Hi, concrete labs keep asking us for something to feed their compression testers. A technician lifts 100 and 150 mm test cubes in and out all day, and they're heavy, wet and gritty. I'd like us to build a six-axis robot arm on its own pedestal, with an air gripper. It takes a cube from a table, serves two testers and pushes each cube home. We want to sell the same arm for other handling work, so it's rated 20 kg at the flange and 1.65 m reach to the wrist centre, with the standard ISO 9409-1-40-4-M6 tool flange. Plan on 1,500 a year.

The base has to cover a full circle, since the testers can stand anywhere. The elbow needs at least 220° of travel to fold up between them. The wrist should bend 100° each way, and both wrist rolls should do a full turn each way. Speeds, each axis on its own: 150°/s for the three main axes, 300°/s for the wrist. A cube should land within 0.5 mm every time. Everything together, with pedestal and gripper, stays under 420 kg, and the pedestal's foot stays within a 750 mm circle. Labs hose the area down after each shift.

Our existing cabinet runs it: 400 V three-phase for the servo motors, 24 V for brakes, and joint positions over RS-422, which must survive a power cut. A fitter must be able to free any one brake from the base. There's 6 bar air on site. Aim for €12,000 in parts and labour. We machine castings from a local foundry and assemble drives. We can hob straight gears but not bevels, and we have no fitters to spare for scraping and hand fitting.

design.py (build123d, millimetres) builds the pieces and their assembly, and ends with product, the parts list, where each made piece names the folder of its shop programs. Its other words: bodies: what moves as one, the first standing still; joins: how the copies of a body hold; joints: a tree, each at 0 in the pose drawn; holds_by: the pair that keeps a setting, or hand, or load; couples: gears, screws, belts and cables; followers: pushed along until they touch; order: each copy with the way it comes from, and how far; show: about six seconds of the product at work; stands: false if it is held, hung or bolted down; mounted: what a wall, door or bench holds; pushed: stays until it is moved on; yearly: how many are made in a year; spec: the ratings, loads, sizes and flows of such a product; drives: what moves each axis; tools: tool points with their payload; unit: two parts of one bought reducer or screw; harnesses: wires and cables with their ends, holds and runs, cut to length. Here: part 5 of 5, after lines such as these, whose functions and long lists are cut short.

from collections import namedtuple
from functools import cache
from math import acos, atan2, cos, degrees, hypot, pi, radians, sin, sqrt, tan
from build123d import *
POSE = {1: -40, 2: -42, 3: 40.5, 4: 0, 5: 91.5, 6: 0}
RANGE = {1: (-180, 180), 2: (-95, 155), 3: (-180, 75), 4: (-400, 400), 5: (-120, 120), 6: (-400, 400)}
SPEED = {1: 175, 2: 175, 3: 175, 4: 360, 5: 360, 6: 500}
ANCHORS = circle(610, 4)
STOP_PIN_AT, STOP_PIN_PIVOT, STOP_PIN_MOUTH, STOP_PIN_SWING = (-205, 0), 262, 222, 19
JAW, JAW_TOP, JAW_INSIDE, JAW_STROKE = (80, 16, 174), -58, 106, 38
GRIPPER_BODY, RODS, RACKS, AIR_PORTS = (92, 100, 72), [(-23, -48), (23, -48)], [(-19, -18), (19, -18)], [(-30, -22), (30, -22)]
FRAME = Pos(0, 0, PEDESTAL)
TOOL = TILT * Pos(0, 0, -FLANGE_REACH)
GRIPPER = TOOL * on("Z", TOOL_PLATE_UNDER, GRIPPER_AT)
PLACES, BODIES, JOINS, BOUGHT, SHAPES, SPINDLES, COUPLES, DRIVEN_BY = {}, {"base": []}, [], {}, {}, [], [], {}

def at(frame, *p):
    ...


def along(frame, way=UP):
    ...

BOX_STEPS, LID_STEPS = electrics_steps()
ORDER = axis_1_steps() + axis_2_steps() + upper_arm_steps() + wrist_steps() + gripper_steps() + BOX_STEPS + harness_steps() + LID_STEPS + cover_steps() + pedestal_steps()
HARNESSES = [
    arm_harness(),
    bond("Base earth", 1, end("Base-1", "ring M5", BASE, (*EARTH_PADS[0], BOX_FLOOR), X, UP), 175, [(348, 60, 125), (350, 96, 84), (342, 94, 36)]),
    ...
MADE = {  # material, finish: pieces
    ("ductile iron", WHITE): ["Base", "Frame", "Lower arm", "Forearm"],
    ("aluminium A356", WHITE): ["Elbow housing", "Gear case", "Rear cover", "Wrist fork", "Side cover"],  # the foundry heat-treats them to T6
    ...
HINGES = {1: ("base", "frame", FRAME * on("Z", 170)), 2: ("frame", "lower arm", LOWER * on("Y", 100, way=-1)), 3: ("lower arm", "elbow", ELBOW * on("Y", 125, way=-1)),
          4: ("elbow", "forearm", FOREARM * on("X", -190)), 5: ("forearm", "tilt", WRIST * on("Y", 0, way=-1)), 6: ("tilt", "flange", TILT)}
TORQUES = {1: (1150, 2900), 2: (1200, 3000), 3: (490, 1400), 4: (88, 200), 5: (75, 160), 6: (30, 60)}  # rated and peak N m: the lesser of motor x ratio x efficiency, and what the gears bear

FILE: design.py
product = {
    "name": "Six-axis industrial robot arm, 20 kg, 1.65 m",
    "yearly": 1500,
    "pieces": {**{piece: {"folder": piece.lower().replace(" ", "_"), "material": material, "finish": finish} for (material, finish), pieces in MADE.items() for piece in pieces}, **BOUGHT},
    "bodies": BODIES,
    "joins": JOINS,
    "joints": [
        *[{"name": f"axis {n}", "type": "hinge", "on": fixed, "moves": moving, "at": at(place), "axis": along(place), "range": [end - POSE[n] for end in RANGE[n]]} for n, (fixed, moving, place) in HINGES.items()],
        *[{"name": side, "type": "slide", "on": "flange", "moves": side, "at": at(GRIPPER, 0, 0, RODS[0][1]), "axis": along(GRIPPER, (0, way, 0)), "range": [0, JAW_STROKE]} for side, way in (("far jaw", -1), ("near jaw", 1))],
        {"name": "stop pin", "type": "hinge", "on": "frame", "moves": "stop pin", "at": at(FRAME, *STOP_PIN_AT, STOP_PIN_PIVOT), "axis": [1, 0, 0], "range": [-STOP_PIN_SWING, STOP_PIN_SWING], "holds_by": "load"},  # hangs by its weight
        *SPINDLES,
    ],
    "couples": [*COUPLES, {"follows": "near jaw", "drive": "far jaw", "ratio": 1, "between": ["Gripper finger-2", "Gripper finger-1"], "unit": True}],
    "followers": [{"joint": "stop pin", "between": ["Stop pin-1", "Base-1"], "pushed": True}],
    "drives": [
        *[{"joint": f"axis {n}", "by": DRIVEN_BY[n], "rated": rated, "peak": peak, "speed": SPEED[n], "brake": True, **({"with": f"axis {n - 1}"} if n > 4 else {})} for n, (rated, peak) in TORQUES.items()],
        {"joint": "far jaw", "by": ["Gripper body-1", "Gripper finger-1"], "rated": 230, "peak": 280, "speed": 100},
    ],
    "tools": [{"on": "Tool flange-1", "at": at(TOOL), "payload_kg": 20}],
    "harnesses": HARNESSES,
    "order": ORDER,
    "show": [
        {"move": {"axis 2": 70, "axis 3": -20, "axis 5": -50, "axis 6": 90}, "seconds": 1.3},
        {"move": {"far jaw": 36}, "seconds": 0.5},
        {"move": {"axis 1": 70, "axis 2": 30, "axis 3": -30, "axis 4": -120, "axis 5": -40, "axis 6": 200}, "seconds": 1.3},
        {"move": {"axis 1": 100, "axis 2": 75, "axis 3": -35, "axis 4": 0, "axis 5": -130, "axis 6": 270}, "seconds": 1.2},
        {"move": {"far jaw": 0}, "seconds": 0.5},
        {"move": {"axis 1": 0, "axis 2": 0, "axis 3": 0, "axis 5": 0, "axis 6": 0}, "seconds": 1.4},
    ],
    "stands": False,
    "mounted": ["Floor plate-1", *[f"Anchor stud-{k + 1}" for k in range(len(ANCHORS))]],
    "spec": {
        "mates": [["Tool flange-1", "PCD 40"]],
        "grams": 272000 + 90000 + 7000,
        "loads": [{"on": "Tool flange-1", "newtons": 600, "way": [0, 0, -1], "at": at(TOOL)}],  # the payload at 3 g
    },
}
